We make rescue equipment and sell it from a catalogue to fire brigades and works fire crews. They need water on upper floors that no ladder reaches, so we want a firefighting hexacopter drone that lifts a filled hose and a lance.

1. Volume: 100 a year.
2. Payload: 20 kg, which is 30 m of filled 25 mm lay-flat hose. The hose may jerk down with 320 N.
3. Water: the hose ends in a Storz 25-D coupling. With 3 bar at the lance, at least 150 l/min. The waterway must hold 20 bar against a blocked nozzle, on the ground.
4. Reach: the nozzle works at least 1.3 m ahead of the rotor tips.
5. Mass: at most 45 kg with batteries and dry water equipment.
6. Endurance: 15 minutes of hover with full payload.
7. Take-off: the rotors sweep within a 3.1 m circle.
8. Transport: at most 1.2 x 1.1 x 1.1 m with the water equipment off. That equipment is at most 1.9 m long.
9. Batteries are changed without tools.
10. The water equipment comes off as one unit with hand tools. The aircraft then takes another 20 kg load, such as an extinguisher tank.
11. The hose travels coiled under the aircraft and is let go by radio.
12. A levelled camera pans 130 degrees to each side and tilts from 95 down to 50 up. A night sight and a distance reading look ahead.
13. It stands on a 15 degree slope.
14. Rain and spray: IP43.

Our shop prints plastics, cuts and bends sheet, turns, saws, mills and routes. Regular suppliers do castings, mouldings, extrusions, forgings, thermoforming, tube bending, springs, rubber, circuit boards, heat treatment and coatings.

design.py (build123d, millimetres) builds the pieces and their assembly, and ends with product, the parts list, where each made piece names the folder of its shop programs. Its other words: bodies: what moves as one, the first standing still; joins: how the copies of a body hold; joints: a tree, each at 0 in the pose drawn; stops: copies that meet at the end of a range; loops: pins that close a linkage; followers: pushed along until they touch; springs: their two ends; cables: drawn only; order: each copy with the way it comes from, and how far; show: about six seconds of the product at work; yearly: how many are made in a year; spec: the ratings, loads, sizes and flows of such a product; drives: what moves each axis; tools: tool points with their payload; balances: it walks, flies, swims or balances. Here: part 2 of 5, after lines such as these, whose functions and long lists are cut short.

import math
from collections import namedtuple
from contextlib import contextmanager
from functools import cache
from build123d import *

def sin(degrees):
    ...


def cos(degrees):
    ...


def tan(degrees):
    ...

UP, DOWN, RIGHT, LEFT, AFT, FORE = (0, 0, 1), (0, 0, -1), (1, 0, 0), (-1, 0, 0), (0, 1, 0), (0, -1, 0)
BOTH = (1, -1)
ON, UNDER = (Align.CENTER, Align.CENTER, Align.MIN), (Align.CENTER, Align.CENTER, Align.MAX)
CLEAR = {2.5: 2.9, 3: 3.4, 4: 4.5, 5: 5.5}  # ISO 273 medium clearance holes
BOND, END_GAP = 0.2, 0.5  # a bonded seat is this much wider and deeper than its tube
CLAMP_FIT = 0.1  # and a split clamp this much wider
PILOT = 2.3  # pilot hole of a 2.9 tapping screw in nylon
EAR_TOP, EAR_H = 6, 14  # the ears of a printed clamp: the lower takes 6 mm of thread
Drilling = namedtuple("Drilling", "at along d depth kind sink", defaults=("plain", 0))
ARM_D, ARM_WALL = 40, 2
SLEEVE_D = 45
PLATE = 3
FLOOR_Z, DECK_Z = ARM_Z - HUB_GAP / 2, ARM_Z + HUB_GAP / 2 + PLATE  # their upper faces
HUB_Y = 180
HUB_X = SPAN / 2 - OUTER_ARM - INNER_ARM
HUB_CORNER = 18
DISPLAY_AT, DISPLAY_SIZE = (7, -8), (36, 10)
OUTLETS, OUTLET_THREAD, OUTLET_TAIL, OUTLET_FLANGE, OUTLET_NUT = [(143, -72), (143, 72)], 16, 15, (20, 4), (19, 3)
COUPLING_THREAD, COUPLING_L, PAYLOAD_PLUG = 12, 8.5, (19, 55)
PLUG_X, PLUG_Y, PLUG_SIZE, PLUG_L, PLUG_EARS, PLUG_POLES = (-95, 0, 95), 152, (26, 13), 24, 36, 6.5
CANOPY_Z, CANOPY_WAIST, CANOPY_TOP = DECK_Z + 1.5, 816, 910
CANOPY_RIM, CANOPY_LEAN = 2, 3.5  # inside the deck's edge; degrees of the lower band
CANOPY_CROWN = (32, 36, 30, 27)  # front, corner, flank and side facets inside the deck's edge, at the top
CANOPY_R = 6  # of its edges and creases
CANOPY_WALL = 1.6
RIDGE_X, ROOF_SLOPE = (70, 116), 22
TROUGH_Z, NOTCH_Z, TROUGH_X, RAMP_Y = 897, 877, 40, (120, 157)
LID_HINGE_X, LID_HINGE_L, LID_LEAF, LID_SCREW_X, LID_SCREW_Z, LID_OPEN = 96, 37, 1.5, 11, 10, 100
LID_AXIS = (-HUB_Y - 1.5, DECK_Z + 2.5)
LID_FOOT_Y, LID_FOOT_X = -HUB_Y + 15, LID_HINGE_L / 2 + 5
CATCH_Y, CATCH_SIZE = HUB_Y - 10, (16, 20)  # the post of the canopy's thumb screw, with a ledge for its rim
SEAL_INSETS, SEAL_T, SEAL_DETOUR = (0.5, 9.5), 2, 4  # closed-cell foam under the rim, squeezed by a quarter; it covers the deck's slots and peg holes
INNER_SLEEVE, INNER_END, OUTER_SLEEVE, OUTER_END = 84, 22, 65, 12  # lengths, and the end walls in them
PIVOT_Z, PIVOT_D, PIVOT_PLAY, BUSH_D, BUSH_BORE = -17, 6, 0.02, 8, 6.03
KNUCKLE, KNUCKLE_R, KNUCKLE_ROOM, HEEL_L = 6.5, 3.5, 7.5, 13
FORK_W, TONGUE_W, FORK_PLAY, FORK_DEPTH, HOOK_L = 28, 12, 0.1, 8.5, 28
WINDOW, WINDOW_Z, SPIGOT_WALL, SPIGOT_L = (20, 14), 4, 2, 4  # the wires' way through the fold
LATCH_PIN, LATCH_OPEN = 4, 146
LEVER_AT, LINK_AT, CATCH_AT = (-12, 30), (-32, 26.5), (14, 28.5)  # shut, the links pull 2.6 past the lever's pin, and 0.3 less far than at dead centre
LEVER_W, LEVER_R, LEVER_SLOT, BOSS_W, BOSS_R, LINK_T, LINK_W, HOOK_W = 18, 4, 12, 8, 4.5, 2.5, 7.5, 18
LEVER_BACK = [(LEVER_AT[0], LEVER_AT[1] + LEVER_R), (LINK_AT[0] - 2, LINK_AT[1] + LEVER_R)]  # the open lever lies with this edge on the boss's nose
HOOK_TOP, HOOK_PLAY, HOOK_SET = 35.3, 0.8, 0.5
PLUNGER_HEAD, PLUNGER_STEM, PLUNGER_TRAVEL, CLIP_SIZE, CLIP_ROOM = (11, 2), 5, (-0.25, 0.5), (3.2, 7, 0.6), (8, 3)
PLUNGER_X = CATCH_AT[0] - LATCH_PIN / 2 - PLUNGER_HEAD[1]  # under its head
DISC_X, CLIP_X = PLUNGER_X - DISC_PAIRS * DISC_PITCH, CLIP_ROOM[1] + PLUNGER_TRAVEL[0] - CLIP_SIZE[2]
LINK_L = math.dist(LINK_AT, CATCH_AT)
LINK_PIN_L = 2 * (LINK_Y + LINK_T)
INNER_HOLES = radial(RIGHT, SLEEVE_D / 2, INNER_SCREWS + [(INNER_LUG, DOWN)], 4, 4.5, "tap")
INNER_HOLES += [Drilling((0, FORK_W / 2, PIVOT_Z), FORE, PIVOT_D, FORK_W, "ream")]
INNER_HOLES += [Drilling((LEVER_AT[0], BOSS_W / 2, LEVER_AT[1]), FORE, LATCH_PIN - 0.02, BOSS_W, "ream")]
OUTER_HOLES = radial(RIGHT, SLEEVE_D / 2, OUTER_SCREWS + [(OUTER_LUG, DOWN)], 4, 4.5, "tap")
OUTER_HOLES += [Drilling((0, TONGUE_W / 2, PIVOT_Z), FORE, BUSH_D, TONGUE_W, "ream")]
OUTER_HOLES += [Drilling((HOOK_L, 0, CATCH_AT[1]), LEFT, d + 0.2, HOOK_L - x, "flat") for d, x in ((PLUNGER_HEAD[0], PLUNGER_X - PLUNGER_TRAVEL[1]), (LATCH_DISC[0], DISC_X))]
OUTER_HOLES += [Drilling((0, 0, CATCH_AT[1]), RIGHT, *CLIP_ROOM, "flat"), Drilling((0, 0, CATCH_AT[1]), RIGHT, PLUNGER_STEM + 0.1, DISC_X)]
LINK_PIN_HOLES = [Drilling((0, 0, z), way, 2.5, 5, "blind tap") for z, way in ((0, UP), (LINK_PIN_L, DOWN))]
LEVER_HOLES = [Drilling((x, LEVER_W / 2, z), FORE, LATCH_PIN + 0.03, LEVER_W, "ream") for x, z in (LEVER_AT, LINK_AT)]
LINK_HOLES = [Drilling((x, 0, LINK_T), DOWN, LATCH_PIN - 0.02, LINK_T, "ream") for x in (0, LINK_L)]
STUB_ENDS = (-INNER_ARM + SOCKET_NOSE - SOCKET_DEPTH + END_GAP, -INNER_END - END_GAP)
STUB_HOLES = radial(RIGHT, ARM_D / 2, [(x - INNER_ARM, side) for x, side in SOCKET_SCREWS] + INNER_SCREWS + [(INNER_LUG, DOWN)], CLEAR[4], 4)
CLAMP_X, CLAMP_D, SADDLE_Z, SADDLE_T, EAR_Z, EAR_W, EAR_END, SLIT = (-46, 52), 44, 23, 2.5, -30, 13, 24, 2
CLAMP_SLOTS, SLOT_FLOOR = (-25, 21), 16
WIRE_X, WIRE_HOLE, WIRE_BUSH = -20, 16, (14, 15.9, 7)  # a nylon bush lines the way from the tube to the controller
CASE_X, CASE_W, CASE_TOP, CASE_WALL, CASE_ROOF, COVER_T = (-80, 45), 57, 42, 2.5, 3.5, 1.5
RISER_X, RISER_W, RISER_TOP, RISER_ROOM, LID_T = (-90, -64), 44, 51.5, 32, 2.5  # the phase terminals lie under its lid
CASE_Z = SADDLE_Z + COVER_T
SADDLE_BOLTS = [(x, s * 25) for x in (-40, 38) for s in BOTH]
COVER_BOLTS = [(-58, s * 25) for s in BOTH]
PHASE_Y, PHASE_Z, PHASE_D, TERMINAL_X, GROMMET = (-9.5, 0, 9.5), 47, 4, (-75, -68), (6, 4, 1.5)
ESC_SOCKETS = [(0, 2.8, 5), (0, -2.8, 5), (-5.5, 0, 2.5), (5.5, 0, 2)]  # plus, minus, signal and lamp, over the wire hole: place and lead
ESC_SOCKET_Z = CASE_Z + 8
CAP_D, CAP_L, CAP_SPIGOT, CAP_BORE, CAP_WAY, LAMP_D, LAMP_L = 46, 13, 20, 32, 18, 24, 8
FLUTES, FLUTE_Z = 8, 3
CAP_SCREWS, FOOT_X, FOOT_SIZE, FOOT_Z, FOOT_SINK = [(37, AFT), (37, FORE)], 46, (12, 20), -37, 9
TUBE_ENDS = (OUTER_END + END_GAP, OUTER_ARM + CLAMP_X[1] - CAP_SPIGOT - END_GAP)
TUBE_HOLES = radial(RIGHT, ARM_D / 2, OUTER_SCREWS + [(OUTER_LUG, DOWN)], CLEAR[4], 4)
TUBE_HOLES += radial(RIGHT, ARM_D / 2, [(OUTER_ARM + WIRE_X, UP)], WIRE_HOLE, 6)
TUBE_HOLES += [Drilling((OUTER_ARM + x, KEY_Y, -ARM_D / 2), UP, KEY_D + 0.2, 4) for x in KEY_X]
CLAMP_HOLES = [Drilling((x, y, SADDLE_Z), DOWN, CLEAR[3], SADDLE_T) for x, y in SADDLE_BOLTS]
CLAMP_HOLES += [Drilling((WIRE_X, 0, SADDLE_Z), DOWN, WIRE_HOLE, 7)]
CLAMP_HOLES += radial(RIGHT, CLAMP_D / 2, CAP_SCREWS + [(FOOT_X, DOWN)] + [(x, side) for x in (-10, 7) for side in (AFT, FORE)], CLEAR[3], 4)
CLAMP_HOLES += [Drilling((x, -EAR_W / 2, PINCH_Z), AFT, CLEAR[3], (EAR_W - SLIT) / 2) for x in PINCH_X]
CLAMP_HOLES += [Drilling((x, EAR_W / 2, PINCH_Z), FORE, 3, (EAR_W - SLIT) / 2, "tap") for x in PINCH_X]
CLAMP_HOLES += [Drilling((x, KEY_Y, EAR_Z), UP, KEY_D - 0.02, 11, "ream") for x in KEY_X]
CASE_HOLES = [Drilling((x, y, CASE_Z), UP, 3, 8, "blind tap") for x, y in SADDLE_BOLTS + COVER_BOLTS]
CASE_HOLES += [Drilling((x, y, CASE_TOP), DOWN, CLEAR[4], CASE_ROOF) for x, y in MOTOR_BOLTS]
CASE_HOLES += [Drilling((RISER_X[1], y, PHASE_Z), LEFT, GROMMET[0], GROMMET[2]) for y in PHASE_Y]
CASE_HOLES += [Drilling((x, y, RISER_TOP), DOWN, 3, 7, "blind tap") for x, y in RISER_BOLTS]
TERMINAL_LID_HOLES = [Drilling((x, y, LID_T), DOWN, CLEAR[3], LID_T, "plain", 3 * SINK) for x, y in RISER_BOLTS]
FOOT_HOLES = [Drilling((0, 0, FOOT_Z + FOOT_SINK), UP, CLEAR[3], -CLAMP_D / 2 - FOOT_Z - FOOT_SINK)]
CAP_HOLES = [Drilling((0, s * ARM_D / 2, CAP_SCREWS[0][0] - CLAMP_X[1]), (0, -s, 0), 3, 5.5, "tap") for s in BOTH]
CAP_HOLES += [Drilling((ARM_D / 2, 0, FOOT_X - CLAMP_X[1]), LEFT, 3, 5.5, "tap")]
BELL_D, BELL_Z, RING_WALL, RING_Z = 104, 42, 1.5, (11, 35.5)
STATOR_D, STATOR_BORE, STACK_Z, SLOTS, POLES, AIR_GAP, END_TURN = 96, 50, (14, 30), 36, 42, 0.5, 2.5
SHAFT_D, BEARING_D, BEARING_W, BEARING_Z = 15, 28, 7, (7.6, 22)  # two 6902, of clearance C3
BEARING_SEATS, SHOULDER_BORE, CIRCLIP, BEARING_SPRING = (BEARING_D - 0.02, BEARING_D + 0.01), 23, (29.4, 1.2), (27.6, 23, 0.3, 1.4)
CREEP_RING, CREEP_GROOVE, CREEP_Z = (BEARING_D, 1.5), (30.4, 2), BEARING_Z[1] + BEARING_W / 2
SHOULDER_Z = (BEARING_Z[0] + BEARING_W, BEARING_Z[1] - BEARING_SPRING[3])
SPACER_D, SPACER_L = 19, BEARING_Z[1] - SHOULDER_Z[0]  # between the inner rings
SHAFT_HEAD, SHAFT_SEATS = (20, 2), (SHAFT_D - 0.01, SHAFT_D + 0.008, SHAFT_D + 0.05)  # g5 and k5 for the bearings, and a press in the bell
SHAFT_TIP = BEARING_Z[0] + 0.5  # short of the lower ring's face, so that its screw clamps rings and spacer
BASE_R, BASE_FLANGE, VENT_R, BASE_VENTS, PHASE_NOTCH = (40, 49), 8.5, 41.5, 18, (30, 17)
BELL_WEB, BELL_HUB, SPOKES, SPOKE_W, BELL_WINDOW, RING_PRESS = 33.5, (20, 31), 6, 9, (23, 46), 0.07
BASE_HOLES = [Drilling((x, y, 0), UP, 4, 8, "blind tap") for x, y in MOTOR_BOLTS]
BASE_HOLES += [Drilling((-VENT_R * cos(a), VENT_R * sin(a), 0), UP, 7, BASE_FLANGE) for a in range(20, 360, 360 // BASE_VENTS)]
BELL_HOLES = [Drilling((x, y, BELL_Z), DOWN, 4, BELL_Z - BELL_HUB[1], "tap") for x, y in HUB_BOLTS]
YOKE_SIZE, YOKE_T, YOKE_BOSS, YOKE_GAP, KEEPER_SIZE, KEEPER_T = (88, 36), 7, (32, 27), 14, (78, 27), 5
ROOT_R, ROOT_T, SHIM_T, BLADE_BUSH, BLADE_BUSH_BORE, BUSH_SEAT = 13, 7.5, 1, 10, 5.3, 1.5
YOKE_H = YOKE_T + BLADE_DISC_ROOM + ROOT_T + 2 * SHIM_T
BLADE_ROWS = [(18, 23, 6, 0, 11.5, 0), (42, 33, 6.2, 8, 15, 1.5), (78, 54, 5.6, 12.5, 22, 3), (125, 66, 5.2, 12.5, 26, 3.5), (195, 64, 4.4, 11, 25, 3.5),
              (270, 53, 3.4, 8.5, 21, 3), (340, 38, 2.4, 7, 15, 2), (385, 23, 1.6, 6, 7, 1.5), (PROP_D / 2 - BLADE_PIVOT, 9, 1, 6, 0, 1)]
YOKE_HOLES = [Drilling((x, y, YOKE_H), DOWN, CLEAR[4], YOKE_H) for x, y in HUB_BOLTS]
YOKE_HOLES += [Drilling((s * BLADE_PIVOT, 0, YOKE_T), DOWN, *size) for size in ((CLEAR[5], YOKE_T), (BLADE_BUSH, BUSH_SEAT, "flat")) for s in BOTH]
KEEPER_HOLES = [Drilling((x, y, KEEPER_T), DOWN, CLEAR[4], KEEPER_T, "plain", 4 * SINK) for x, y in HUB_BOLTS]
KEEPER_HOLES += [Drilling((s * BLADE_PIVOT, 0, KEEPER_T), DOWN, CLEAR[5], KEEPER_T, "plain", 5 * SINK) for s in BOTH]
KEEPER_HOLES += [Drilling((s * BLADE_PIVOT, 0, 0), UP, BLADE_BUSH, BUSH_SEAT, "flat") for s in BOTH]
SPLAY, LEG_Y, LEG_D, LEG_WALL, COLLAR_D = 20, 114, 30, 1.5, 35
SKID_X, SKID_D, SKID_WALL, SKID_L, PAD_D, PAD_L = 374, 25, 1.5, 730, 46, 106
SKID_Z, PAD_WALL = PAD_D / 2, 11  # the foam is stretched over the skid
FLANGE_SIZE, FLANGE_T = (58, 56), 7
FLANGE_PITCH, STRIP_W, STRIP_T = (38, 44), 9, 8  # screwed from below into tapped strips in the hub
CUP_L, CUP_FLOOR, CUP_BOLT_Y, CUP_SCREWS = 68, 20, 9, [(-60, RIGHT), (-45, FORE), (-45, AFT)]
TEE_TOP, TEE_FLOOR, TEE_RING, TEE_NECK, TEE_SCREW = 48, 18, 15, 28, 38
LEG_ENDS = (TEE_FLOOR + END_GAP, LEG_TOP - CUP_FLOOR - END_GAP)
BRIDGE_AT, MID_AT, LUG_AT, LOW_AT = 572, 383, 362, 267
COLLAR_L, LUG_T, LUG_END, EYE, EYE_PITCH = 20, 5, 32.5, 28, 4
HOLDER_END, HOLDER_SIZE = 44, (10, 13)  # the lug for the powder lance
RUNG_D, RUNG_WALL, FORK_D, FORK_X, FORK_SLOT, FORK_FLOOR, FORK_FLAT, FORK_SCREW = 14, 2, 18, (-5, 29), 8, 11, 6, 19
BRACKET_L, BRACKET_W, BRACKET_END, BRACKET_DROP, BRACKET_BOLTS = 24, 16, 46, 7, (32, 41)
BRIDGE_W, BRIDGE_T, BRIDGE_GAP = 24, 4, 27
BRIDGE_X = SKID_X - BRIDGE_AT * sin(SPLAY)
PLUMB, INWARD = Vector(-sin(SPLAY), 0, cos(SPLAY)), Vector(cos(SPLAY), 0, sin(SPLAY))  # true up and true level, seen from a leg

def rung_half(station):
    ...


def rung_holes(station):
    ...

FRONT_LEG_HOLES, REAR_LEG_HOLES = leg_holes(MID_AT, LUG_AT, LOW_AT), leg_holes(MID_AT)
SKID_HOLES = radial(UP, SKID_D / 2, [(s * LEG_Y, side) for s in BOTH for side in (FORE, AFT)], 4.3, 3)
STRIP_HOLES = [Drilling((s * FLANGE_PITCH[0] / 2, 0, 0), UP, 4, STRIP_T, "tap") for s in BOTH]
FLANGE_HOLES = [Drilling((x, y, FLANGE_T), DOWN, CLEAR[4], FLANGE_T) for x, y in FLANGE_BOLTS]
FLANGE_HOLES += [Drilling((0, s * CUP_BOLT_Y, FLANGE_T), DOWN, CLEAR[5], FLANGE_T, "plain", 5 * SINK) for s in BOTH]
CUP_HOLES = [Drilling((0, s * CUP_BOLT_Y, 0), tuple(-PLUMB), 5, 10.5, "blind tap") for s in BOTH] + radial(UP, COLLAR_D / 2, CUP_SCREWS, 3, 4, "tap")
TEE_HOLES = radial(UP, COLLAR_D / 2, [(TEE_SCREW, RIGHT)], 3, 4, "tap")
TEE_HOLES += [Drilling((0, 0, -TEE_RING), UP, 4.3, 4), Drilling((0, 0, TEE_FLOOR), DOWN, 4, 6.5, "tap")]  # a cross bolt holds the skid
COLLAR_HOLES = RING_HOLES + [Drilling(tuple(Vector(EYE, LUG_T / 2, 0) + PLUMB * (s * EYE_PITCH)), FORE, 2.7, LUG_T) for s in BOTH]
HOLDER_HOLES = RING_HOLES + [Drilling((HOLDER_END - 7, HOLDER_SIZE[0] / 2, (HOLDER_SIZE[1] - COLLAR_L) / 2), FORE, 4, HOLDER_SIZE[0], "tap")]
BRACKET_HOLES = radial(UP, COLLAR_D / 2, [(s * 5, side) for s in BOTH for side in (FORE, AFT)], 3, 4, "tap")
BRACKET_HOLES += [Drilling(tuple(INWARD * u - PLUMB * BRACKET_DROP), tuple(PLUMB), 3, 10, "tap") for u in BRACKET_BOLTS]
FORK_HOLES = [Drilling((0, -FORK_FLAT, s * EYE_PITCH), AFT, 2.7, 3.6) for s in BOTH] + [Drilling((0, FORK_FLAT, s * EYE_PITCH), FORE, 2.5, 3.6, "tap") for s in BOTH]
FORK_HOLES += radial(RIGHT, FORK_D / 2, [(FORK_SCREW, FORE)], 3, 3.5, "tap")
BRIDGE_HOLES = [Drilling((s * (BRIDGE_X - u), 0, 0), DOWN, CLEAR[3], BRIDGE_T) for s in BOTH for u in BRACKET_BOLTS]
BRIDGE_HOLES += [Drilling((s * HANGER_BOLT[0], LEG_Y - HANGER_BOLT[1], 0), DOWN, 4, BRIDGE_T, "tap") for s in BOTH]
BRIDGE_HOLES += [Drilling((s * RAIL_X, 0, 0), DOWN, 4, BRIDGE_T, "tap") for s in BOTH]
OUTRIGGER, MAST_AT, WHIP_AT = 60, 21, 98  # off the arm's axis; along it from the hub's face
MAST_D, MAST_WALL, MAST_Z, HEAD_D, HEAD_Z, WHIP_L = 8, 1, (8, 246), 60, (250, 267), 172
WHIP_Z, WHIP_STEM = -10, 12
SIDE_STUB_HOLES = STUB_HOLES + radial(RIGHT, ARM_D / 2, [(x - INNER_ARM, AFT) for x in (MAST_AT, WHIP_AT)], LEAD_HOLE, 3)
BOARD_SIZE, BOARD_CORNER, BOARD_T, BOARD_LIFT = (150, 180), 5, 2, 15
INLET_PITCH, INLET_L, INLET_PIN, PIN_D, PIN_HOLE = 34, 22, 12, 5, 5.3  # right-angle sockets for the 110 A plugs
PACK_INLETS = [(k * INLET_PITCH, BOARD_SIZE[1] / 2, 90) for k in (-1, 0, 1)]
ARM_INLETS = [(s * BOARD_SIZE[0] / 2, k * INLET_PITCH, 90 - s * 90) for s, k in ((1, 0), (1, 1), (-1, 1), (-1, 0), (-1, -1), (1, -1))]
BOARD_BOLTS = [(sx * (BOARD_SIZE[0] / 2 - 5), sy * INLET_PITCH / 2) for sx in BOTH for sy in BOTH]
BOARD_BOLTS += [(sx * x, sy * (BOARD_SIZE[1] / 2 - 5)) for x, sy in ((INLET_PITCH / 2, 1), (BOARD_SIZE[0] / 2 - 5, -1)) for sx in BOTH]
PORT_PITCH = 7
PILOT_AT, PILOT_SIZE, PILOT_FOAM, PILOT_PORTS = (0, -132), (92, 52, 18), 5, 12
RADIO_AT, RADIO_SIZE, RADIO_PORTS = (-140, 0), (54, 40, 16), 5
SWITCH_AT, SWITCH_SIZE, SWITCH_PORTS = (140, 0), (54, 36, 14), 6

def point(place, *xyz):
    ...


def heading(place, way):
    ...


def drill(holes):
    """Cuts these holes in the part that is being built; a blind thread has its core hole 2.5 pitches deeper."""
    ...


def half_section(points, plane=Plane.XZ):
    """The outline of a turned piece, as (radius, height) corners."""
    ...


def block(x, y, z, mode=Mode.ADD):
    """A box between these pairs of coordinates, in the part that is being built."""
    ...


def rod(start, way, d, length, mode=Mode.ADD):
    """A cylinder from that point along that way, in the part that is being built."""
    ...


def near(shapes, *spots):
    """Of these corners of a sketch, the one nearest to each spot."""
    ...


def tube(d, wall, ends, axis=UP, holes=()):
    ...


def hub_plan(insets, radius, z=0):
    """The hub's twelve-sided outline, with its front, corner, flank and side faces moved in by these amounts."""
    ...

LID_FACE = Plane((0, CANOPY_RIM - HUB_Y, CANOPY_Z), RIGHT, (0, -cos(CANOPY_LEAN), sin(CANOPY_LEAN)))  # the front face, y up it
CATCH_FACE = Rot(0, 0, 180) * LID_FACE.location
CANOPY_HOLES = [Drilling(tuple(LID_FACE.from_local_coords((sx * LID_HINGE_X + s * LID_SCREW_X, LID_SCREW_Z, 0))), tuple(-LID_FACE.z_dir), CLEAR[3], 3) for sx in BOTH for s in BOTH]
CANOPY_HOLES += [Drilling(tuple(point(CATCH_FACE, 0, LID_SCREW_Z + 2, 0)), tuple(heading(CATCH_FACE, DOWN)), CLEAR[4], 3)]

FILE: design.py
@cache
def canopy_core():
    """The canopy's facets, one edge radius inside its skin."""
    r, foot, top = CANOPY_R, CANOPY_Z - 20, CANOPY_TOP - CANOPY_R
    slant = (RIDGE_X[0] - TROUGH_X) / (CANOPY_TOP - NOTCH_Z)
    with BuildPart() as trough:
        with BuildSketch(Plane.XZ):
            floor = TROUGH_X + r * (math.hypot(1, slant) - slant)
            Polygon((-floor, NOTCH_Z - r), (floor, NOTCH_Z - r), (floor + 50 * slant, NOTCH_Z - r + 50), (-floor - 50 * slant, NOTCH_Z - r + 50), align=None)
        extrude(amount=HUB_Y, both=True)
        with BuildSketch(Plane.YZ):
            ramp = [(RAMP_Y[0] - r / 4, TROUGH_Z - r), (2 * RAMP_Y[1] - RAMP_Y[0] - r / 4, 2 * NOTCH_Z - TROUGH_Z - r)]
            Polygon(*ramp[::-1], *[(-y, z) for y, z in ramp], align=None)
        extrude(amount=HUB_X, both=True, mode=Mode.SUBTRACT)
    with BuildPart() as core:
        band = [((CANOPY_RIM + r / cos(CANOPY_LEAN) + (z - CANOPY_Z) * tan(CANOPY_LEAN),) * 4, z) for z in (foot, CANOPY_WAIST)]
        loft([hub_plan(insets, (0, 0, 0), z) for insets, z in [*band, ([inset + r for inset in CANOPY_CROWN], CANOPY_TOP)]], ruled=True)
        with BuildSketch(Plane.XZ):
            ridge = RIDGE_X[1] - r * tan(ROOF_SLOPE / 2)
            eave = top - (HUB_X - ridge) * tan(ROOF_SLOPE)
            Polygon((-HUB_X, foot), (HUB_X, foot), (HUB_X, eave), (ridge, top), (-ridge, top), (-HUB_X, eave), align=None)
        extrude(amount=HUB_Y, both=True, mode=Mode.INTERSECT)
        add(trough.part, mode=Mode.SUBTRACT)
    return core.part


@cache
def canopy_form(wall=0.0, skirt=0.0):
    """The canopy's outside; with a wall, the room in it. A skirt lengthens it downward."""
    with BuildPart() as form:
        add(canopy_core())
        offset(amount=CANOPY_R - wall)
        split(bisect_by=Plane.XY.offset(CANOPY_Z - skirt))
    return form.part


def make_canopy():
    with BuildPart() as canopy:
        add(canopy_form())
        add(canopy_form(CANOPY_WALL, 5), mode=Mode.SUBTRACT)
        drill(CANOPY_HOLES)
    return canopy.part


def make_canopy_hinge_leaf():
    with BuildPart() as leaf:
        with BuildSketch(LID_FACE):
            with Locations((0, 8.5)):
                RectangleRounded(LID_HINGE_L, 14, 1)
            with Locations(*[(s * LID_SCREW_X, LID_SCREW_Z) for s in BOTH]):
                Circle(CLEAR[3] / 2, mode=Mode.SUBTRACT)
        extrude(amount=LID_LEAF)
        rod((-LID_HINGE_L / 2 + 1, *LID_AXIS), RIGHT, 4.8, LID_HINGE_L - 2)
        rod((-LID_HINGE_L / 2, *LID_AXIS), RIGHT, 2.1, LID_HINGE_L, Mode.SUBTRACT)
    return leaf.part


def make_canopy_hinge_foot():
    """The leaf on the deck, with its pin, and the two cheeks that hold the canopy open."""
    half = LID_FOOT_X
    with BuildPart() as foot:
        block((-half, half), (-HUB_Y + 1, LID_FOOT_Y + 5), (DECK_Z, DECK_Z + LID_LEAF - 0.1))
        for s in BOTH:
            block((s * (half - 4.8), s * half), (LID_AXIS[0] - 5, -HUB_Y + 1), (DECK_Z, LID_AXIS[1] + 1.5))
            block((s * (half - 4.8), s * half), (LID_AXIS[0] - 5, LID_AXIS[0]), (DECK_Z, LID_AXIS[1] + 3))
            rod((s * LID_SCREW_X, LID_FOOT_Y, DECK_Z), UP, CLEAR[3], LID_LEAF, Mode.SUBTRACT)
        rod((-half + 1, *LID_AXIS), RIGHT, 2, 2 * half - 2)
    return foot.part


BACKING_SIZE, BACKING_T = (32, 10), 3
BACKING_HOLES = [Drilling((s * LID_SCREW_X, 0, 0), DOWN, 3, BACKING_T, "tap") for s in BOTH]


def make_hinge_backing():
    with BuildPart() as strip:
        with BuildSketch():
            RectangleRounded(*BACKING_SIZE, 2)
        extrude(amount=-BACKING_T)
        drill(BACKING_HOLES)
    return strip.part


CATCH_HOLES = [Drilling((s * 4.5, CATCH_Y, DECK_Z), UP, 3, 6, "blind tap") for s in BOTH]
CATCH_HOLES += [Drilling(tuple(point(CATCH_FACE, 0, LID_SCREW_Z + 2, -CANOPY_WALL)), tuple(heading(CATCH_FACE, DOWN)), 4, 12, "tap")]


def make_catch_post():
    face, relief, rim = [tuple(point(CATCH_FACE, 0, z, -CANOPY_WALL))[1:] for z in (0, CATCH_SIZE[1] - 1.5)], 3.2, HUB_Y - CANOPY_RIM
    with BuildPart() as post:
        with BuildSketch(Plane.YZ):
            Polygon((CATCH_Y - 5, DECK_Z), (rim, DECK_Z), (rim, CANOPY_Z), (face[0][0], CANOPY_Z), face[1], (CATCH_Y - 5, face[1][1]), align=None)
            with Locations((face[0][0], CANOPY_Z + relief)):
                Circle(relief, mode=Mode.SUBTRACT)
        extrude(amount=CATCH_SIZE[0] / 2, both=True)
        drill(CATCH_HOLES)
    return post.part


def make_canopy_seal():
    """It passes behind the hinges and the catch post as a dam."""
    fittings = [((s * LID_HINGE_X, -HUB_Y), 2 * LID_FOOT_X, HUB_Y + LID_FOOT_Y + 5) for s in BOTH] + [((0, HUB_Y), CATCH_SIZE[0], HUB_Y - CATCH_Y + 5)]
    outside, inside = [hub_plan((inset,) * 4, (0, HUB_CORNER - inset, 0)) for inset in SEAL_INSETS]
    with BuildPart() as seal:
        with BuildSketch():
            add(outside)
            add(inside, mode=Mode.SUBTRACT)
            for at, width, depth in fittings:
                with Locations(at):
                    RectangleRounded(width + 2 * SEAL_DETOUR, 2 * (depth + SEAL_DETOUR), SEAL_DETOUR)
            add(outside, mode=Mode.INTERSECT)
            for at, width, depth in fittings:
                with Locations(at):
                    Rectangle(width, 2 * depth, mode=Mode.SUBTRACT)
        extrude(amount=SEAL_T)
    return seal.part


# ---------------------------------------------------------------- Electronics
def inlet_frame(x, y, angle):
    """A socket on the power board: x points out of it, and its plus pole lies toward +y."""
    return Pos(x, y, BOARD_T) * Rot(0, 0, angle)


def make_power_board():
    with BuildPart() as board:
        with BuildSketch():
            RectangleRounded(*BOARD_SIZE, BOARD_CORNER)
            with Locations(*BOARD_BOLTS):
                Circle(1.6, mode=Mode.SUBTRACT)
            with Locations(*[tuple(point(inlet_frame(*inlet), -INLET_PIN, s * PLUG_POLES, 0))[:2] for inlet in PACK_INLETS + ARM_INLETS for s in BOTH]):
                Circle(PIN_HOLE / 2, mode=Mode.SUBTRACT)
        extrude(amount=BOARD_T)
    return board.part


def make_board_socket():
    with BuildPart() as socket:
        with BuildSketch(Plane.YZ):
            with Locations((0, PLUG_SIZE[1] / 2)):
                RectangleRounded(*PLUG_SIZE, 3)
        extrude(amount=-INLET_L)
        for s in BOTH:
            rod((0, s * PLUG_POLES, PLUG_SIZE[1] / 2), LEFT, 7, 12, Mode.SUBTRACT)
            rod((-INLET_PIN, s * PLUG_POLES, 0), DOWN, PIN_D, BOARD_T + 1.5)
    return socket.part


def make_payload_socket():
    """z = 0 is the plate's underside."""
    with BuildPart() as socket:
        rod((0, 0, 0), DOWN, *OUTLET_FLANGE)
        chamfer(socket.edges().sort_by(Axis.Z)[0], 0.8)
        rod((0, 0, 0), UP, OUTLET_THREAD, OUTLET_TAIL)
        rod((0, 0, -OUTLET_FLANGE[1]), UP, COUPLING_THREAD, COUPLING_L + 1, Mode.SUBTRACT)
    return socket.part


def make_socket_nut():
    with BuildPart() as nut:
        with BuildSketch():
            RegularPolygon(OUTLET_NUT[0] / 2, 6, major_radius=False)
            Circle(OUTLET_THREAD / 2, mode=Mode.SUBTRACT)
        extrude(amount=OUTLET_NUT[1])
    return nut.part


def make_payload_plug():
    """z = 0 is the face of its coupling ring."""
    thread, r, length = COUPLING_THREAD / 2, PAYLOAD_PLUG[0] / 2, PAYLOAD_PLUG[1]
    with BuildPart() as plug:
        revolve(half_section([(0, COUPLING_L), (thread - 0.6, COUPLING_L), (thread, COUPLING_L - 0.6), (thread, 0), (r, 0), (r + 0.5, -0.5), (r + 0.5, -13), (r - 1, -13), (r - 1, -14), (r, -14),
                              (r, 14 - length), (r - 2, 13 - length), (r - 2, 3 - length), (r - 5, -length), (0, -length)]), Axis.Z)
    return plug.part


def make_controller_foam():
    with BuildPart() as foam:
        with BuildSketch():
            RectangleRounded(PILOT_SIZE[0] - 6, PILOT_SIZE[1] - 6, 4)
        extrude(amount=PILOT_FOAM)
    return foam.part


def cased_unit(size, ports, tapped=False):
    """A small aluminium case with a row of sockets in its rear face."""
    with BuildPart() as unit:
        with BuildSketch():
            RectangleRounded(size[0], size[1], 4)
        extrude(amount=size[2])
        chamfer(unit.edges().group_by(Axis.Z)[-1], 1.5)
        with Locations((0, size[1] / 2, size[2] / 2)):
            with GridLocations(PORT_PITCH, 0, ports, 1):
                Box(PORT_PITCH - 1.5, 1, 4, mode=Mode.SUBTRACT)
        if tapped:
            for s in BOTH:
                rod((s * (size[0] / 2 - 6), 0, 0), UP, 3, 6, Mode.SUBTRACT)
    return unit.part


def make_flight_controller():
    return cased_unit(PILOT_SIZE, PILOT_PORTS)


def make_radio():
    with BuildPart() as radio:
        add(cased_unit(RADIO_SIZE, RADIO_PORTS, True))
        with Locations((0, 0, RADIO_SIZE[2])):
            with GridLocations(4, 0, 10, 1):
                Box(2, RADIO_SIZE[1], 6, mode=Mode.SUBTRACT)  # cooling fins
    return radio.part


def make_payload_switch():
    return cased_unit(SWITCH_SIZE, SWITCH_PORTS, True)


def make_status_light():
    with BuildPart() as light:
        with BuildSketch():
            RectangleRounded(*DISPLAY_SIZE, 2)
        extrude(amount=-PLATE)
        block((-DISPLAY_SIZE[0] / 2 - 3, DISPLAY_SIZE[0] / 2 + 3), (-8, 8), (-PLATE - 5, -PLATE))
    return light.part


# ---------------------------------------------------------------- Mast and antennas
def outrigger(d, boss, seat, way):
    """A split ring for a tube of that diameter along x, with a hollow arm toward +y that ends in a boss; its seat opens that way."""
    with BuildPart() as clamp:
        with BuildSketch(Plane.YZ):
            Circle(d / 2 + 2.5)
            with Locations((OUTRIGGER / 2, 0)):
                Rectangle(OUTRIGGER, 12)
            with Locations((-d / 2 - 5, EAR_TOP - EAR_H / 2)):
                Rectangle(11, EAR_H)
            Circle(d / 2 + 0.1, mode=Mode.SUBTRACT)
            with Locations((-d / 2 - 5, 0)):
                Rectangle(14, SLIT, mode=Mode.SUBTRACT)
        extrude(amount=6, both=True)
        rod((0, OUTRIGGER, boss[0]), UP, 15, boss[1] - boss[0])
        rod((0, OUTRIGGER, seat), way, MAST_D + 0.3, 30, Mode.SUBTRACT)
        add(duct([(0, 0, 0), (0, OUTRIGGER, 0), (0, OUTRIGGER, 9 * way[2])]), mode=Mode.SUBTRACT)
        pinch_hole((0, -d / 2 - 6.5, EAR_TOP))
    return clamp.part


def pinch_hole(at):
    """Clear through a printed clamp's upper ear, and a pilot through the lower."""
    rod(at, DOWN, 3.2, EAR_TOP, Mode.SUBTRACT)
    rod(at, DOWN, PILOT, EAR_H, Mode.SUBTRACT)


def make_mast_clamp():
    return outrigger(SLEEVE_D, (-6, 22), MAST_Z[0], UP)


def make_antenna_clamp():
    return outrigger(ARM_D, (WHIP_Z, 6), WHIP_Z + WHIP_STEM, DOWN)


def make_mast():
    return tube(MAST_D, MAST_WALL, MAST_Z)


MAST_CAP = [(MAST_D / 2 + 0.15, 234), (7, 234), (8, 242), (11, 247), (16, 249), (16, HEAD_Z[0]), (3, HEAD_Z[0]), (3, MAST_Z[1]), (MAST_D / 2 + 0.15, MAST_Z[1])]


def make_mast_cap():
    with BuildPart() as cap:
        revolve(half_section(MAST_CAP), Axis.Z)
    return cap.part


def make_satellite_receiver():
    with BuildPart() as head:
        Cylinder(HEAD_D / 2, HEAD_Z[1] - HEAD_Z[0], align=ON)
        fillet(head.edges().filter_by(GeomType.CIRCLE), 3.5)
    return head.part


def make_antenna():
    """z = 0 is the shoulder under its stem."""
    with BuildPart() as whip:
        revolve(half_section([(0, WHIP_STEM), (MAST_D / 2, WHIP_STEM), (MAST_D / 2, 0), (6, 0), (6, -28), (4.7, -31), (4.7, -108), (2.2, -128), (2, 4 - WHIP_L), (0, 4 - WHIP_L)]), Axis.Z)
    return whip.part


# ---------------------------------------------------------------- Arm and fold
def make_arm_stub():
    return tube(ARM_D, ARM_WALL, STUB_ENDS, RIGHT, STUB_HOLES)


def make_side_arm_stub():
    return tube(ARM_D, ARM_WALL, STUB_ENDS, RIGHT, SIDE_STUB_HOLES)


def make_arm_tube():
    return tube(ARM_D, ARM_WALL, TUBE_ENDS, RIGHT, TUBE_HOLES)


def sleeve_section(top, top_w):
    """The round sleeve at the parting face, with a rib of that height on top."""
    with BuildSketch(Plane.YZ) as section:
        Circle(SLEEVE_D / 2)
        Rectangle(top_w, top, align=(Align.CENTER, Align.MIN))
        fillet(near(section.vertices(), (top_w / 2, 22), (-top_w / 2, 22)), 3.2)
    return section.sketch


def thrown_open(x, z):
    """Where this point of the shut lever lies when the lever is open."""
    return tuple(Vector(x - LEVER_AT[0], z - LEVER_AT[1]).rotate(Axis.Z, -LATCH_OPEN) + Vector(LEVER_AT))[:2]


def make_inner_sleeve():
    x, z = LEVER_AT
    with BuildPart() as sleeve:
        rod((0, 0, 0), LEFT, SLEEVE_D, INNER_SLEEVE)
        rod((-INNER_SLEEVE, 0, 0), RIGHT, ARM_D + BOND, INNER_SLEEVE - INNER_END, Mode.SUBTRACT)
        chamfer(sleeve.faces().sort_by(Axis.X)[0].edges(), 0.4)
        extrude(sleeve_section(HOOK_TOP + 2, BOSS_W), x - BOSS_R)
        with BuildSketch(Plane.XZ) as boss:  # rounded about the lever's pin, with a nose that stops the open lever
            heel, toe = [thrown_open(*corner) for corner in LEVER_BACK]
            Polygon(heel, toe, (x - 10, toe[1]), (x - 10, z), (x, z), align=None)
            with Locations((x, z)):
                Circle(BOSS_R, mode=Mode.SUBTRACT)
            fillet(near(boss.vertices(), heel), 2.1)
        extrude(amount=BOSS_W, both=True, mode=Mode.SUBTRACT)
        with BuildSketch(Plane.XZ):
            with Locations((0, PIVOT_Z)):
                Circle(KNUCKLE - 0.2)
                Rectangle(KNUCKLE, 2 * KNUCKLE, align=(Align.MAX, Align.CENTER))
        extrude(amount=FORK_W / 2, both=True)
        block((-FORK_DEPTH, KNUCKLE), (-TONGUE_W / 2 - FORK_PLAY, TONGUE_W / 2 + FORK_PLAY), (-SLEEVE_D, 0), Mode.SUBTRACT)
        for s in BOTH:
            rod((0, s * FORK_W / 2, PIVOT_Z), (0, s, 0), 2 * KNUCKLE + 0.5, 10, Mode.SUBTRACT)
        with BuildSketch(Plane.YZ):
            with Locations((0, WINDOW_Z + 0.2)):
                RectangleRounded(WINDOW[0] + 2 * SPIGOT_WALL + 0.2, WINDOW[1] + 2 * SPIGOT_WALL + 1, 5.5)
        extrude(amount=-INNER_END, mode=Mode.SUBTRACT)
        drill(INNER_HOLES)
    return sleeve.part


def make_outer_sleeve():
    x, z = CATCH_AT[0] - HOOK_SET, CATCH_AT[1]
    seat = LATCH_PIN / 2 + 0.06
    with BuildPart() as sleeve:
        rod((0, 0, 0), RIGHT, SLEEVE_D, OUTER_SLEEVE)
        extrude(sleeve_section(HOOK_TOP, HOOK_W), HOOK_L)
        with BuildSketch(Plane.YZ) as heel:  # it meets the fork's underside when the arm hangs, and bears 45 N m
            Circle(SLEEVE_D / 2)
            Rectangle(FORK_W, KNUCKLE - PIVOT_Z, align=(Align.CENTER, Align.MAX))
            fillet(near(heel.vertices(), *[(s * FORK_W / 2, PIVOT_Z) for s in BOTH]), 5.2)
        extrude(amount=HEEL_L)
        rod((OUTER_SLEEVE, 0, 0), LEFT, ARM_D + BOND, OUTER_SLEEVE - OUTER_END, Mode.SUBTRACT)
        chamfer(sleeve.faces().sort_by(Axis.X)[-1].edges(), 0.4)
        with BuildSketch(Plane.XZ):  # the hook
            with Locations((x, z + HOOK_PLAY / 2)):
                SlotCenterToCenter(HOOK_PLAY + 0.4, 2 * seat, rotation=90)
            Polygon((x, z - seat - 0.2), (HOOK_L + 1, z - seat - 0.2), (HOOK_L + 1, z + 9), (x - 0.2, z + 9), (x - 0.2, z), align=None)
        extrude(amount=HOOK_W, both=True, mode=Mode.SUBTRACT)
        with BuildSketch(Plane.XZ):
            with Locations((0, PIVOT_Z)):
                RectangleRounded(2 * KNUCKLE, 2 * KNUCKLE, KNUCKLE_R)
                Rectangle(KNUCKLE, 2 * KNUCKLE, align=(Align.MIN, Align.CENTER))
        extrude(amount=TONGUE_W / 2, both=True)
        for s in BOTH:  # room for the fork
            rod((0, s * TONGUE_W / 2, PIVOT_Z), (0, s, 0), 2 * KNUCKLE_ROOM, 20, Mode.SUBTRACT)
            block((0, KNUCKLE), (s * TONGUE_W / 2, s * SLEEVE_D / 2), (-SLEEVE_D, PIVOT_Z), Mode.SUBTRACT)
        with BuildSketch(Plane.YZ):
            with Locations((0, WINDOW_Z)):
                RectangleRounded(WINDOW[0] + 2 * SPIGOT_WALL, WINDOW[1] + 2 * SPIGOT_WALL, 5.5)
        extrude(amount=-SPIGOT_L)
        with BuildSketch(Plane.YZ):
            with Locations((0, WINDOW_Z)):
                RectangleRounded(*WINDOW, 3.5)
        extrude(amount=OUTER_END, both=True, mode=Mode.SUBTRACT)
        drill(OUTER_HOLES)
    return sleeve.part


PIVOT_HOLES = [Drilling((0, 0, -FORK_W - 0.1), UP, 4, 7.5, "blind tap")]


def make_pivot_pin():
    r, end = (PIVOT_D - PIVOT_PLAY) / 2, -FORK_W - 0.1
    with BuildPart() as pin:
        revolve(half_section([(0, 2), (4, 2), (4.5, 1.5), (4.5, 0), (r, 0), (r, end + 0.3), (r - 0.3, end), (0, end)]), Axis.Z)
        drill(PIVOT_HOLES)
    return pin.part


def bush(d, bore, length):
    with BuildPart() as piece:
        Cylinder(d / 2, length, align=ON)
        chamfer(piece.edges().filter_by(GeomType.CIRCLE), 0.3)
        Cylinder(bore / 2, length, align=ON, mode=Mode.SUBTRACT)
    return piece.part


def make_pivot_bush():
    return bush(BUSH_D + 0.04, BUSH_BORE, TONGUE_W)


def make_latch_lever():
    (ax, az), (bx, bz) = LEVER_AT, LINK_AT
    with BuildPart() as lever:
        with BuildSketch(Plane.XZ) as side:
            Polygon((ax, az - LEVER_R), *LEVER_BACK, (bx - 11, bz + 9.5), (bx - 30, bz + 10), (bx - 30, bz + 7), (bx - 12, bz + 6), (bx - 4, bz - LEVER_R), (bx, bz - LEVER_R), align=None)
            fillet(near(side.vertices(), LEVER_BACK[1], (bx - 11, bz + 9.5), (bx - 12, bz + 6)), 5)
            fillet(near(side.vertices(), (bx - 30, bz + 10), (bx - 30, bz + 7)), 1)
            with Locations(LEVER_AT):
                Circle(LEVER_R)
            with Locations(*[(bx - 14 - 2 * k, bz + 10.9 + 0.05 * k) for k in range(8)]):
                Circle(1.6, mode=Mode.SUBTRACT)  # thumb ribs
        extrude(amount=LEVER_W / 2, both=True)
        with BuildSketch():
            with Locations((ax, 0)):
                SlotOverall(2 * LEVER_SLOT, BOSS_W + 0.2)
        extrude(amount=50, mode=Mode.SUBTRACT)
        drill(LEVER_HOLES)
    return lever.part


def make_latch_link():
    with BuildPart() as link:
        with BuildSketch():
            SlotCenterPoint((LINK_L / 2, 0), (LINK_L, 0), LINK_W)
        extrude(amount=LINK_T)
        drill(LINK_HOLES)
    return link.part


def make_link_pin():
    with BuildPart() as pin:
        Cylinder(LATCH_PIN / 2, LINK_PIN_L, align=ON)
        chamfer(pin.edges().filter_by(GeomType.CIRCLE), 0.2)
        drill(LINK_PIN_HOLES)
    return pin.part


def make_latch_plunger():
    """z = 0 lies under its head."""
    head, stem, neck, top = PLUNGER_HEAD[0] / 2, PLUNGER_STEM / 2, CLIP_SIZE[0] / 2, PLUNGER_HEAD[1]
    groove = (CLIP_X - 0.05 - PLUNGER_X, CLIP_X + CLIP_SIZE[2] + 0.05 - PLUNGER_X)
    tip = groove[0] - 1.2
    with BuildPart() as plunger:
        revolve(half_section([(0, tip), (stem - 0.3, tip), (stem, tip + 0.3), (stem, groove[0]), (neck, groove[0]), (neck, groove[1]), (stem, groove[1]), (stem, 0),
                              (head, 0), (head, top - 0.3), (head - 0.3, top), (0, top)]), Axis.Z)
    return plunger.part


# ---------------------------------------------------------------- Arm tip
def clamp_section():
    """The extrusion of the motor clamp, in y and z."""
    with BuildSketch() as section:
        Circle(CLAMP_D / 2)
        with Locations((0, SADDLE_Z)):
            Rectangle(CASE_W, SADDLE_T, align=(Align.CENTER, Align.MAX))
            Rectangle(26, 10, align=(Align.CENTER, Align.MAX))
        Rectangle(EAR_W, -EAR_Z, align=(Align.CENTER, Align.MAX))
        fillet(near(section.vertices(), *[(s * y, z) for s in BOTH for y, z in ((EAR_W / 2, EAR_Z), (EAR_W / 2, -21), (13, 17.7), (13, SADDLE_Z - SADDLE_T))]), 1)
        Circle((ARM_D + CLAMP_FIT) / 2, mode=Mode.SUBTRACT)
    return section.sketch


def make_motor_clamp():
    with BuildPart() as clamp:
        extrude(Plane.YZ.offset(CLAMP_X[0]) * clamp_section(), CLAMP_X[1] - CLAMP_X[0])
        block((EAR_END, CLAMP_X[1]), (-EAR_W, EAR_W), (EAR_Z, -CLAMP_D / 2), Mode.SUBTRACT)
        block(CLAMP_X, (-SLIT / 2, SLIT / 2), (EAR_Z, 0), Mode.SUBTRACT)
        for s in BOTH:
            with BuildSketch(Plane.XZ.offset(s * SLOT_FLOOR)):
                with Locations(*[(x, 0) for x in CLAMP_SLOTS]):
                    SlotOverall(20, 4.2, rotation=90)
            extrude(amount=s * 10, mode=Mode.SUBTRACT)
        drill(CLAMP_HOLES)
    return clamp.part


def case_outline(inset=0):
    with BuildSketch() as outline:
        with Locations((sum(CASE_X) / 2, 0)):
            Rectangle(CASE_X[1] - CASE_X[0] - 2 * inset, CASE_W - 2 * inset)
        with Locations((sum(RISER_X) / 2, 0)):
            Rectangle(RISER_X[1] - RISER_X[0] - 2 * inset, RISER_W - 2 * inset)
        if inset:
            with Locations(*[(x, math.copysign(abs(y) + 3, y)) for x, y in SADDLE_BOLTS + COVER_BOLTS]):
                Rectangle(9, 13.5, mode=Mode.SUBTRACT)
            with Locations(*[(CASE_X[1], s * CASE_W / 2) for s in BOTH]):
                Rectangle(14, 14.5, mode=Mode.SUBTRACT)
            with Locations(*[(CASE_X[0], s * CASE_W / 2) for s in BOTH]):
                Rectangle(53, CASE_W - RISER_W + 2 * inset, mode=Mode.SUBTRACT)
            offset(amount=-3.2)
            offset(amount=3.2)
        else:
            fillet(outline.vertices(), 3.2)
    return outline.sketch


def riser_outline():
    with BuildSketch() as outline:
        with Locations((sum(RISER_X) / 2, 0)):
            RectangleRounded(RISER_X[1] - RISER_X[0], RISER_W, 3.2)
    return outline.sketch

def make_controller_case():
    room = (RISER_X[0] + CASE_WALL, RISER_X[1] - GROMMET[2])
    with BuildPart() as case:
        extrude(Plane.XY.offset(CASE_Z) * case_outline(), CASE_TOP - CASE_Z)
        extrude(Plane.XY.offset(CASE_Z) * riser_outline(), RISER_TOP - CASE_Z)
        extrude(Plane.XY.offset(CASE_Z) * case_outline(CASE_WALL), CASE_TOP - CASE_Z - CASE_ROOF, mode=Mode.SUBTRACT)
        with BuildSketch(Plane.XY.offset(RISER_TOP)):  # room for capacitors and terminals
            with Locations((sum(room) / 2, 0)):
                RectangleRounded(room[1] - room[0], RISER_ROOM, 2.1)
        extrude(amount=CASE_TOP - CASE_ROOF - RISER_TOP, mode=Mode.SUBTRACT)
        drill(CASE_HOLES)
    return case.part


def make_terminal_lid():
    with BuildPart() as lid:
        extrude(riser_outline(), LID_T)
        drill(TERMINAL_LID_HOLES)
    return lid.part


def make_controller_cover():
    with BuildPart() as cover:
        with BuildSketch():
            add(case_outline())
            with Locations(*SADDLE_BOLTS, *COVER_BOLTS):
                Circle(CLEAR[3] / 2, mode=Mode.SUBTRACT)
            with Locations((WIRE_X, 0)):
                Circle(WIRE_HOLE / 2, mode=Mode.SUBTRACT)
        extrude(amount=COVER_T)
    return cover.part


def make_speed_controller():
    """A potted board on its heat spreader, with two capacitors, screw terminals for the phases, and sockets in its underside."""
    with BuildPart() as esc:
        with BuildSketch(Plane.XY.offset(CASE_Z)):
            with Locations((-24, 0)):
                RectangleRounded(124, 36, 4)
        extrude(amount=6)
        with Locations((-12, 0, CASE_Z + 6)):
            with GridLocations(13, 14, 6, 2):
                Box(10, 10, 2.5, align=ON)
        for s in BOTH:
            rod((RISER_X[0] + 9, s * 6, CASE_Z + 6), UP, 9.5, 19)
        block(TERMINAL_X, (-14, 14), (CASE_Z + 6, PHASE_Z + 3.5))
        for y in PHASE_Y:
            rod((TERMINAL_X[1], y, PHASE_Z), LEFT, PHASE_D + 0.2, 6, Mode.SUBTRACT)
            rod((sum(TERMINAL_X) / 2, y, PHASE_Z + 3.5), DOWN, 3.5, 0.8, Mode.SUBTRACT)
        rod((WIRE_X, 0, CASE_Z + 6), UP, WIRE_HOLE + 2, 4)
        for x, y, d in ESC_SOCKETS:
            rod((WIRE_X + x, y, CASE_Z), UP, d + 0.2, ESC_SOCKET_Z - CASE_Z, Mode.SUBTRACT)
    return esc.part


def make_end_cap():
    """z = 0 is the motor clamp's end."""
    r, seat = ARM_D / 2, LAMP_D / 2 + 0.05
    with BuildPart() as cap:
        revolve(half_section([(CAP_BORE / 2, -CAP_SPIGOT), (r - 0.5, -CAP_SPIGOT), (r, 0.5 - CAP_SPIGOT), (r, 0), (CAP_D / 2, 0), (CAP_D / 2, CAP_L - 6), (CAP_D / 2 - 5, CAP_L),
                              (seat + 2, CAP_L), (seat, CAP_L - 2), (seat, CAP_L - 2 - LAMP_L), (CAP_WAY / 2, CAP_L - 2 - LAMP_L), (CAP_WAY / 2, 1), (CAP_BORE / 2, 1)]), Axis.Z)
        with BuildSketch(Plane.XY.offset(FLUTE_Z)):
            with PolarLocations(CAP_D / 2 + 2, FLUTES, 180 / FLUTES):
                Circle(4.5)  # finger flutes
        extrude(amount=CAP_L, mode=Mode.SUBTRACT)
        drill(CAP_HOLES)
    return cap.part


def make_position_lamp():
    with BuildPart() as lamp:
        Cylinder(LAMP_D / 2, LAMP_L, align=ON)
        rod((0, 0, LAMP_L), UP, 15, 3.5)
        fillet(lamp.edges().sort_by(Axis.Z)[-1], 3)
    return lamp.part


def make_tip_foot():
    with BuildPart() as foot:
        with BuildSketch(Plane.XY.offset(FOOT_Z)):
            RectangleRounded(*FOOT_SIZE, 2)
        extrude(amount=-CLAMP_D / 2 - FOOT_Z)
        chamfer(foot.edges().group_by(Axis.Z)[0], 1.5)
        rod((0, 0, FOOT_Z), UP, 6.5, FOOT_SINK, Mode.SUBTRACT)
        drill(FOOT_HOLES)
    return foot.part


# ---------------------------------------------------------------- Motor
def make_motor_base():
    seat, top, (low, high), neck = STATOR_BORE / 2 - 0.02, STACK_Z[1] + 0.5, [d / 2 for d in BEARING_SEATS], SHOULDER_BORE / 2
    with BuildPart() as base:
        revolve(half_section([(low + 0.5, 0), (BASE_R[0], 0), (BASE_R[1], BASE_FLANGE - 1.5), (BASE_R[1], BASE_FLANGE), (seat + 3, BASE_FLANGE), (seat + 3, STACK_Z[0]), (seat, STACK_Z[0]),
                              (seat, STACK_Z[1]), (seat - 0.5, top), (high + 0.5, top), (high, top - 0.5), (high, SHOULDER_Z[1]), (neck, SHOULDER_Z[1]), (neck, SHOULDER_Z[0]), (low, SHOULDER_Z[0]), (low, 0.5)]), Axis.Z)
        rod((0, 0, BEARING_Z[0]), DOWN, CIRCLIP[0], CIRCLIP[1] + 0.1, Mode.SUBTRACT)
        rod((0, 0, CREEP_Z - CREEP_GROOVE[1] / 2), UP, *CREEP_GROOVE, Mode.SUBTRACT)
        with BuildSketch():  # the way of the phase leads
            with Locations((-PHASE_NOTCH[0] - 15, 0)):
                RectangleRounded(30, PHASE_NOTCH[1], 3.5)
        extrude(amount=BASE_FLANGE, mode=Mode.SUBTRACT)
        drill(BASE_HOLES)
    return base.part


def make_bearing_spacer():
    return bush(SPACER_D, SHAFT_D + 0.1, SPACER_L)


@cache
def make_stator():
    r = STATOR_D / 2
    with BuildPart() as stator:
        with BuildSketch(Plane.XY.offset(STACK_Z[0])):
            Circle(STATOR_BORE / 2 + 5)
            with PolarLocations(0, SLOTS):
                Polygon((29, -1.5), (r - 1.5, -1.5), (r - 1.5, -3.2), (r - 0.1, -3.2), (r - 0.1, 3.2), (r - 1.5, 3.2), (r - 1.5, 1.5), (29, 1.5), align=None)
            Circle(STATOR_BORE / 2, mode=Mode.SUBTRACT)
        extrude(amount=STACK_Z[1] - STACK_Z[0])
    return stator.part


def make_winding():
    with BuildPart() as winding:
        with BuildSketch(Plane.XY.offset(STACK_Z[0] - END_TURN)):
            with PolarLocations(0, SLOTS):
                Polygon((31, -2.4), (46, -3.6), (46, 3.6), (31, 2.4), align=None)
        extrude(amount=STACK_Z[1] - STACK_Z[0] + 2 * END_TURN)
        with BuildSketch(Plane.XY.offset(STACK_Z[0] - END_TURN)):  # the links from coil to coil
            Circle(33)
            Circle(29.5, mode=Mode.SUBTRACT)
        extrude(amount=END_TURN - 0.5)
        add(make_stator(), mode=Mode.SUBTRACT)
    return winding.part


def make_bell():
    """Its skirt is pressed into the flux ring with retaining compound, down to the magnets."""
    r, seat, nose, skirt = BELL_D / 2, (BELL_D + RING_PRESS) / 2 - RING_WALL, BEARING_Z[1] + BEARING_W, STATOR_D / 2 + AIR_GAP
    with BuildPart() as bell:
        revolve(half_section([(SHAFT_D / 2, nose), (SPACER_D / 2, nose), (SPACER_D / 2, BELL_HUB[1]), BELL_HUB, (BELL_HUB[0], BELL_WEB), (skirt, BELL_WEB), (skirt, STACK_Z[1]), (seat - 0.3, STACK_Z[1]),
                              (seat, STACK_Z[1] + 0.3), (seat, RING_Z[1]), (r, RING_Z[1]), (r, BELL_Z - 1), (r - 1, BELL_Z), (SHAFT_D / 2 + 0.4, BELL_Z), (SHAFT_D / 2, BELL_Z - 0.4)]), Axis.Z)
        with BuildSketch() as windows:
            Circle(BELL_WINDOW[1])
            Circle(BELL_WINDOW[0], mode=Mode.SUBTRACT)
            with PolarLocations(35, SPOKES, 180 / SPOKES):
                Rectangle(40, SPOKE_W, mode=Mode.SUBTRACT)
            fillet(windows.vertices(), 3.5)
        extrude(amount=BELL_Z, mode=Mode.SUBTRACT)
        drill(BELL_HOLES)
    return bell.part


def make_flux_ring():
    return bush(BELL_D, BELL_D - 2 * RING_WALL, RING_Z[1] - RING_Z[0])


def make_magnet_ring():
    with BuildPart() as magnets:
        with BuildSketch(Plane.XY.offset(STACK_Z[0])):
            Circle(BELL_D / 2 - RING_WALL - 0.02)
            Circle(STATOR_D / 2 + AIR_GAP, mode=Mode.SUBTRACT)
            with PolarLocations(STATOR_D / 2 + AIR_GAP, POLES):
                Rectangle(3, 1.2, mode=Mode.SUBTRACT)
        extrude(amount=STACK_Z[1] - STACK_Z[0])
    return magnets.part


SHAFT_HOLES = [Drilling((0, 0, SHAFT_TIP), UP, 6, 12, "blind tap")]


def make_motor_shaft():
    (low, high, seat), head, nose = [d / 2 for d in SHAFT_SEATS], SHAFT_HEAD[0] / 2 - 0.02, BEARING_Z[1] + BEARING_W
    with BuildPart() as shaft:
        revolve(half_section([(0, SHAFT_TIP), (low - 0.5, SHAFT_TIP), (low, SHAFT_TIP + 0.5), (low, BEARING_Z[1] - 0.5), (high, BEARING_Z[1]), (high, nose), (seat, nose + 0.5), (seat, BELL_Z), (head, BELL_Z),
                              (head, BELL_Z + SHAFT_HEAD[1] - 0.4), (head - 0.4, BELL_Z + SHAFT_HEAD[1]), (0, BELL_Z + SHAFT_HEAD[1])]), Axis.Z)
        drill(SHAFT_HOLES)
    return shaft.part


# ---------------------------------------------------------------- Propeller
def make_propeller_yoke():
    with BuildPart() as yoke:
        with BuildSketch():
            RectangleRounded(*YOKE_SIZE, 14)
        extrude(amount=YOKE_T)
        with BuildSketch():
            RectangleRounded(*YOKE_BOSS, 1)
            Rectangle(YOKE_GAP, YOKE_SIZE[1], mode=Mode.SUBTRACT)
        extrude(amount=YOKE_H)
        Cylinder(SHAFT_HEAD[0] / 2, SHAFT_HEAD[1] + 0.5, align=ON, mode=Mode.SUBTRACT)
        Cylinder(6, YOKE_H, align=ON, mode=Mode.SUBTRACT)
        drill(YOKE_HOLES)
    return yoke.part


def make_propeller_keeper():
    with BuildPart() as keeper:
        with BuildSketch():
            RectangleRounded(*KEEPER_SIZE, 10)
            Circle(6, mode=Mode.SUBTRACT)
        extrude(amount=KEEPER_T)
        drill(KEEPER_HOLES)
    return keeper.part


def make_blade_bush():
    return bush(BLADE_BUSH - 0.05, BLADE_BUSH_BORE, YOKE_H - YOKE_T + 2 * BUSH_SEAT)


def blade(hand):
    """A blade along x from its pivot; hand is 1 if it turns anticlockwise, seen from above."""
    top = [(0, 0), (0.05, 0.36), (0.3, 0.72), (0.65, 0.52), (1, 0.05)]
    bottom = [(0, 0), (0.05, -0.2), (0.3, -0.28), (0.65, -0.1), (1, -0.05)]
    with BuildPart() as piece:
        for station, chord, thick, angle, lead, rise in BLADE_ROWS:
            sides = [[(hand * (lead - u * chord * cos(angle) - v * thick * sin(angle)), rise - u * chord * sin(angle) + (v - 0.2 * (angle == 0)) * thick * cos(angle)) for u, v in side] for side in (top, bottom)]
            with BuildSketch(Plane.YZ.offset(station)):
                with BuildLine():
                    for side in sides:
                        Spline(*side)
                    Line(sides[0][-1], sides[1][-1])
                make_face()
        loft()
        with BuildSketch():
            Circle(ROOT_R)
            Rectangle(26, 2 * ROOT_R, align=(Align.MIN, Align.CENTER))
            Circle(BLADE_BUSH / 2, mode=Mode.SUBTRACT)
        extrude(amount=ROOT_T / 2, both=True)
    return piece.part


def make_left_blade():
    return blade(1)


def make_right_blade():
    return blade(-1)


# ---------------------------------------------------------------- Landing gear
def make_leg_flange():
    with BuildPart() as flange:
        with BuildSketch():
            RectangleRounded(*FLANGE_SIZE, 6)
        extrude(amount=FLANGE_T)
        drill(FLANGE_HOLES)
    return flange.part


def make_flange_strip():
    with BuildPart() as strip:
        with BuildSketch():
            SlotCenterToCenter(FLANGE_PITCH[0], STRIP_W)
        extrude(amount=STRIP_T)
        drill(STRIP_HOLES)
    return strip.part


def make_leg_cup():
    """z = 0 is the middle of its slanted face."""
    with BuildPart() as cup:
        rod((0, 0, -CUP_L), UP, COLLAR_D, CUP_L + 10)
        rod((0, 0, -CUP_L), UP, LEG_D + BOND, CUP_L - CUP_FLOOR, Mode.SUBTRACT)
        chamfer(cup.faces().sort_by(Axis.Z)[0].edges(), 0.4)
        split(bisect_by=Plane((0, 0, 0), z_dir=PLUMB), keep=Keep.BOTTOM)
        drill(CUP_HOLES)
    return cup.part


def make_front_leg():
    return tube(LEG_D, LEG_WALL, LEG_ENDS, UP, FRONT_LEG_HOLES)


def make_rear_leg():
    return tube(LEG_D, LEG_WALL, LEG_ENDS, UP, REAR_LEG_HOLES)


def make_skid_tee():
    with BuildPart() as tee:
        rod((0, 0, -TEE_RING), UP, COLLAR_D, TEE_TOP + TEE_RING)
        rod((0, 0, TEE_TOP), DOWN, LEG_D + BOND, TEE_TOP - TEE_FLOOR, Mode.SUBTRACT)
        chamfer(tee.faces().sort_by(Axis.Z)[-1].edges(), 0.4)
        with BuildSketch(Plane.XZ):
            wide = COLLAR_D / 2 + 0.5
            Polygon((-TEE_RING, 0), (TEE_RING, 0), (wide, TEE_NECK), (wide, TEE_TOP), (-wide, TEE_TOP), (-wide, TEE_NECK), align=None)
            Circle(TEE_RING)
            Circle((SKID_D + BOND) / 2, mode=Mode.SUBTRACT)
        extrude(amount=COLLAR_D, both=True, mode=Mode.INTERSECT)
        drill(TEE_HOLES)
    return tee.part


def make_skid():
    return tube(SKID_D, SKID_WALL, (-SKID_L / 2, SKID_L / 2), UP, SKID_HOLES)


def make_skid_pad():
    return tube(PAD_D, PAD_WALL, (0, PAD_L))


def collar_outline(reach, width):
    """A ring for the leg, with a lug that points inward."""
    with BuildSketch() as outline:
        Circle(COLLAR_D / 2)
        Rectangle(reach, width, align=(Align.MIN, Align.CENTER))
        fillet(near(outline.vertices(), (16, width / 2), (16, -width / 2)), 2.1 if width < 8 else 3.2)
        Circle((LEG_D + BOND) / 2, mode=Mode.SUBTRACT)
    return outline.sketch


def make_leg_collar():
    with BuildPart() as collar:
        extrude(collar_outline(LUG_END, LUG_T), COLLAR_L / 2, both=True)
        drill(COLLAR_HOLES)
    return collar.part


def make_holder_collar():
    with BuildPart() as collar:
        extrude(collar_outline(HOLDER_END, HOLDER_SIZE[0]), COLLAR_L / 2, both=True)
        block((COLLAR_D / 2 + 3, HOLDER_END), (-9, 9), (HOLDER_SIZE[1] - COLLAR_L / 2, COLLAR_L), Mode.SUBTRACT)
        drill(HOLDER_HOLES)
    return collar.part


def make_bridge_collar():
    root = COLLAR_D / 2 + 3.5
    with BuildPart() as collar:
        extrude(collar_outline(BRACKET_END, BRACKET_W), BRACKET_L / 2, both=True)
        with BuildSketch(Plane.XZ) as underside:  # level once the leg stands at its splay
            seat = [(x, x * tan(SPLAY) - BRACKET_DROP / cos(SPLAY)) for x in (root, BRACKET_END + 2)]
            Polygon((root, -BRACKET_L), (BRACKET_END + 2, -BRACKET_L), seat[1], seat[0], align=None)
            fillet(near(underside.vertices(), seat[0]), 3.2)
        extrude(amount=BRACKET_W, both=True, mode=Mode.SUBTRACT)
        drill(BRACKET_HOLES)
    return collar.part


def make_bridge():
    with BuildPart() as bridge:
        with BuildSketch():
            RectangleRounded(2 * (BRIDGE_X - BRIDGE_GAP), BRIDGE_W, 4)
        extrude(amount=-BRIDGE_T)
        drill(BRIDGE_HOLES)
    return bridge.part


def make_tube_fork():
    """x = 0 is the eye; the cross tube lies toward +x."""
    with BuildPart() as fork:
        rod((FORK_X[0], 0, 0), RIGHT, FORK_D, FORK_X[1] - FORK_X[0])
        rod((FORK_X[1], 0, 0), LEFT, RUNG_D + BOND, FORK_X[1] - FORK_FLOOR, Mode.SUBTRACT)
        chamfer(fork.faces().sort_by(Axis.X)[-1].edges(), 0.3)
        block((FORK_X[0], FORK_SLOT), (-LUG_T / 2 - 0.05, LUG_T / 2 + 0.05), (-FORK_D, FORK_D), Mode.SUBTRACT)
        for s in BOTH:
            block((FORK_X[0], -FORK_X[0]), (s * FORK_FLAT, s * FORK_D), (-FORK_D, FORK_D), Mode.SUBTRACT)
        drill(FORK_HOLES)
    return fork.part


def make_middle_cross_tube():
    return tube(RUNG_D, RUNG_WALL, (-rung_half(MID_AT), rung_half(MID_AT)), RIGHT, rung_holes(MID_AT))


def make_lower_cross_tube():
    return tube(RUNG_D, RUNG_WALL, (-rung_half(LOW_AT), rung_half(LOW_AT)), RIGHT, rung_holes(LOW_AT))
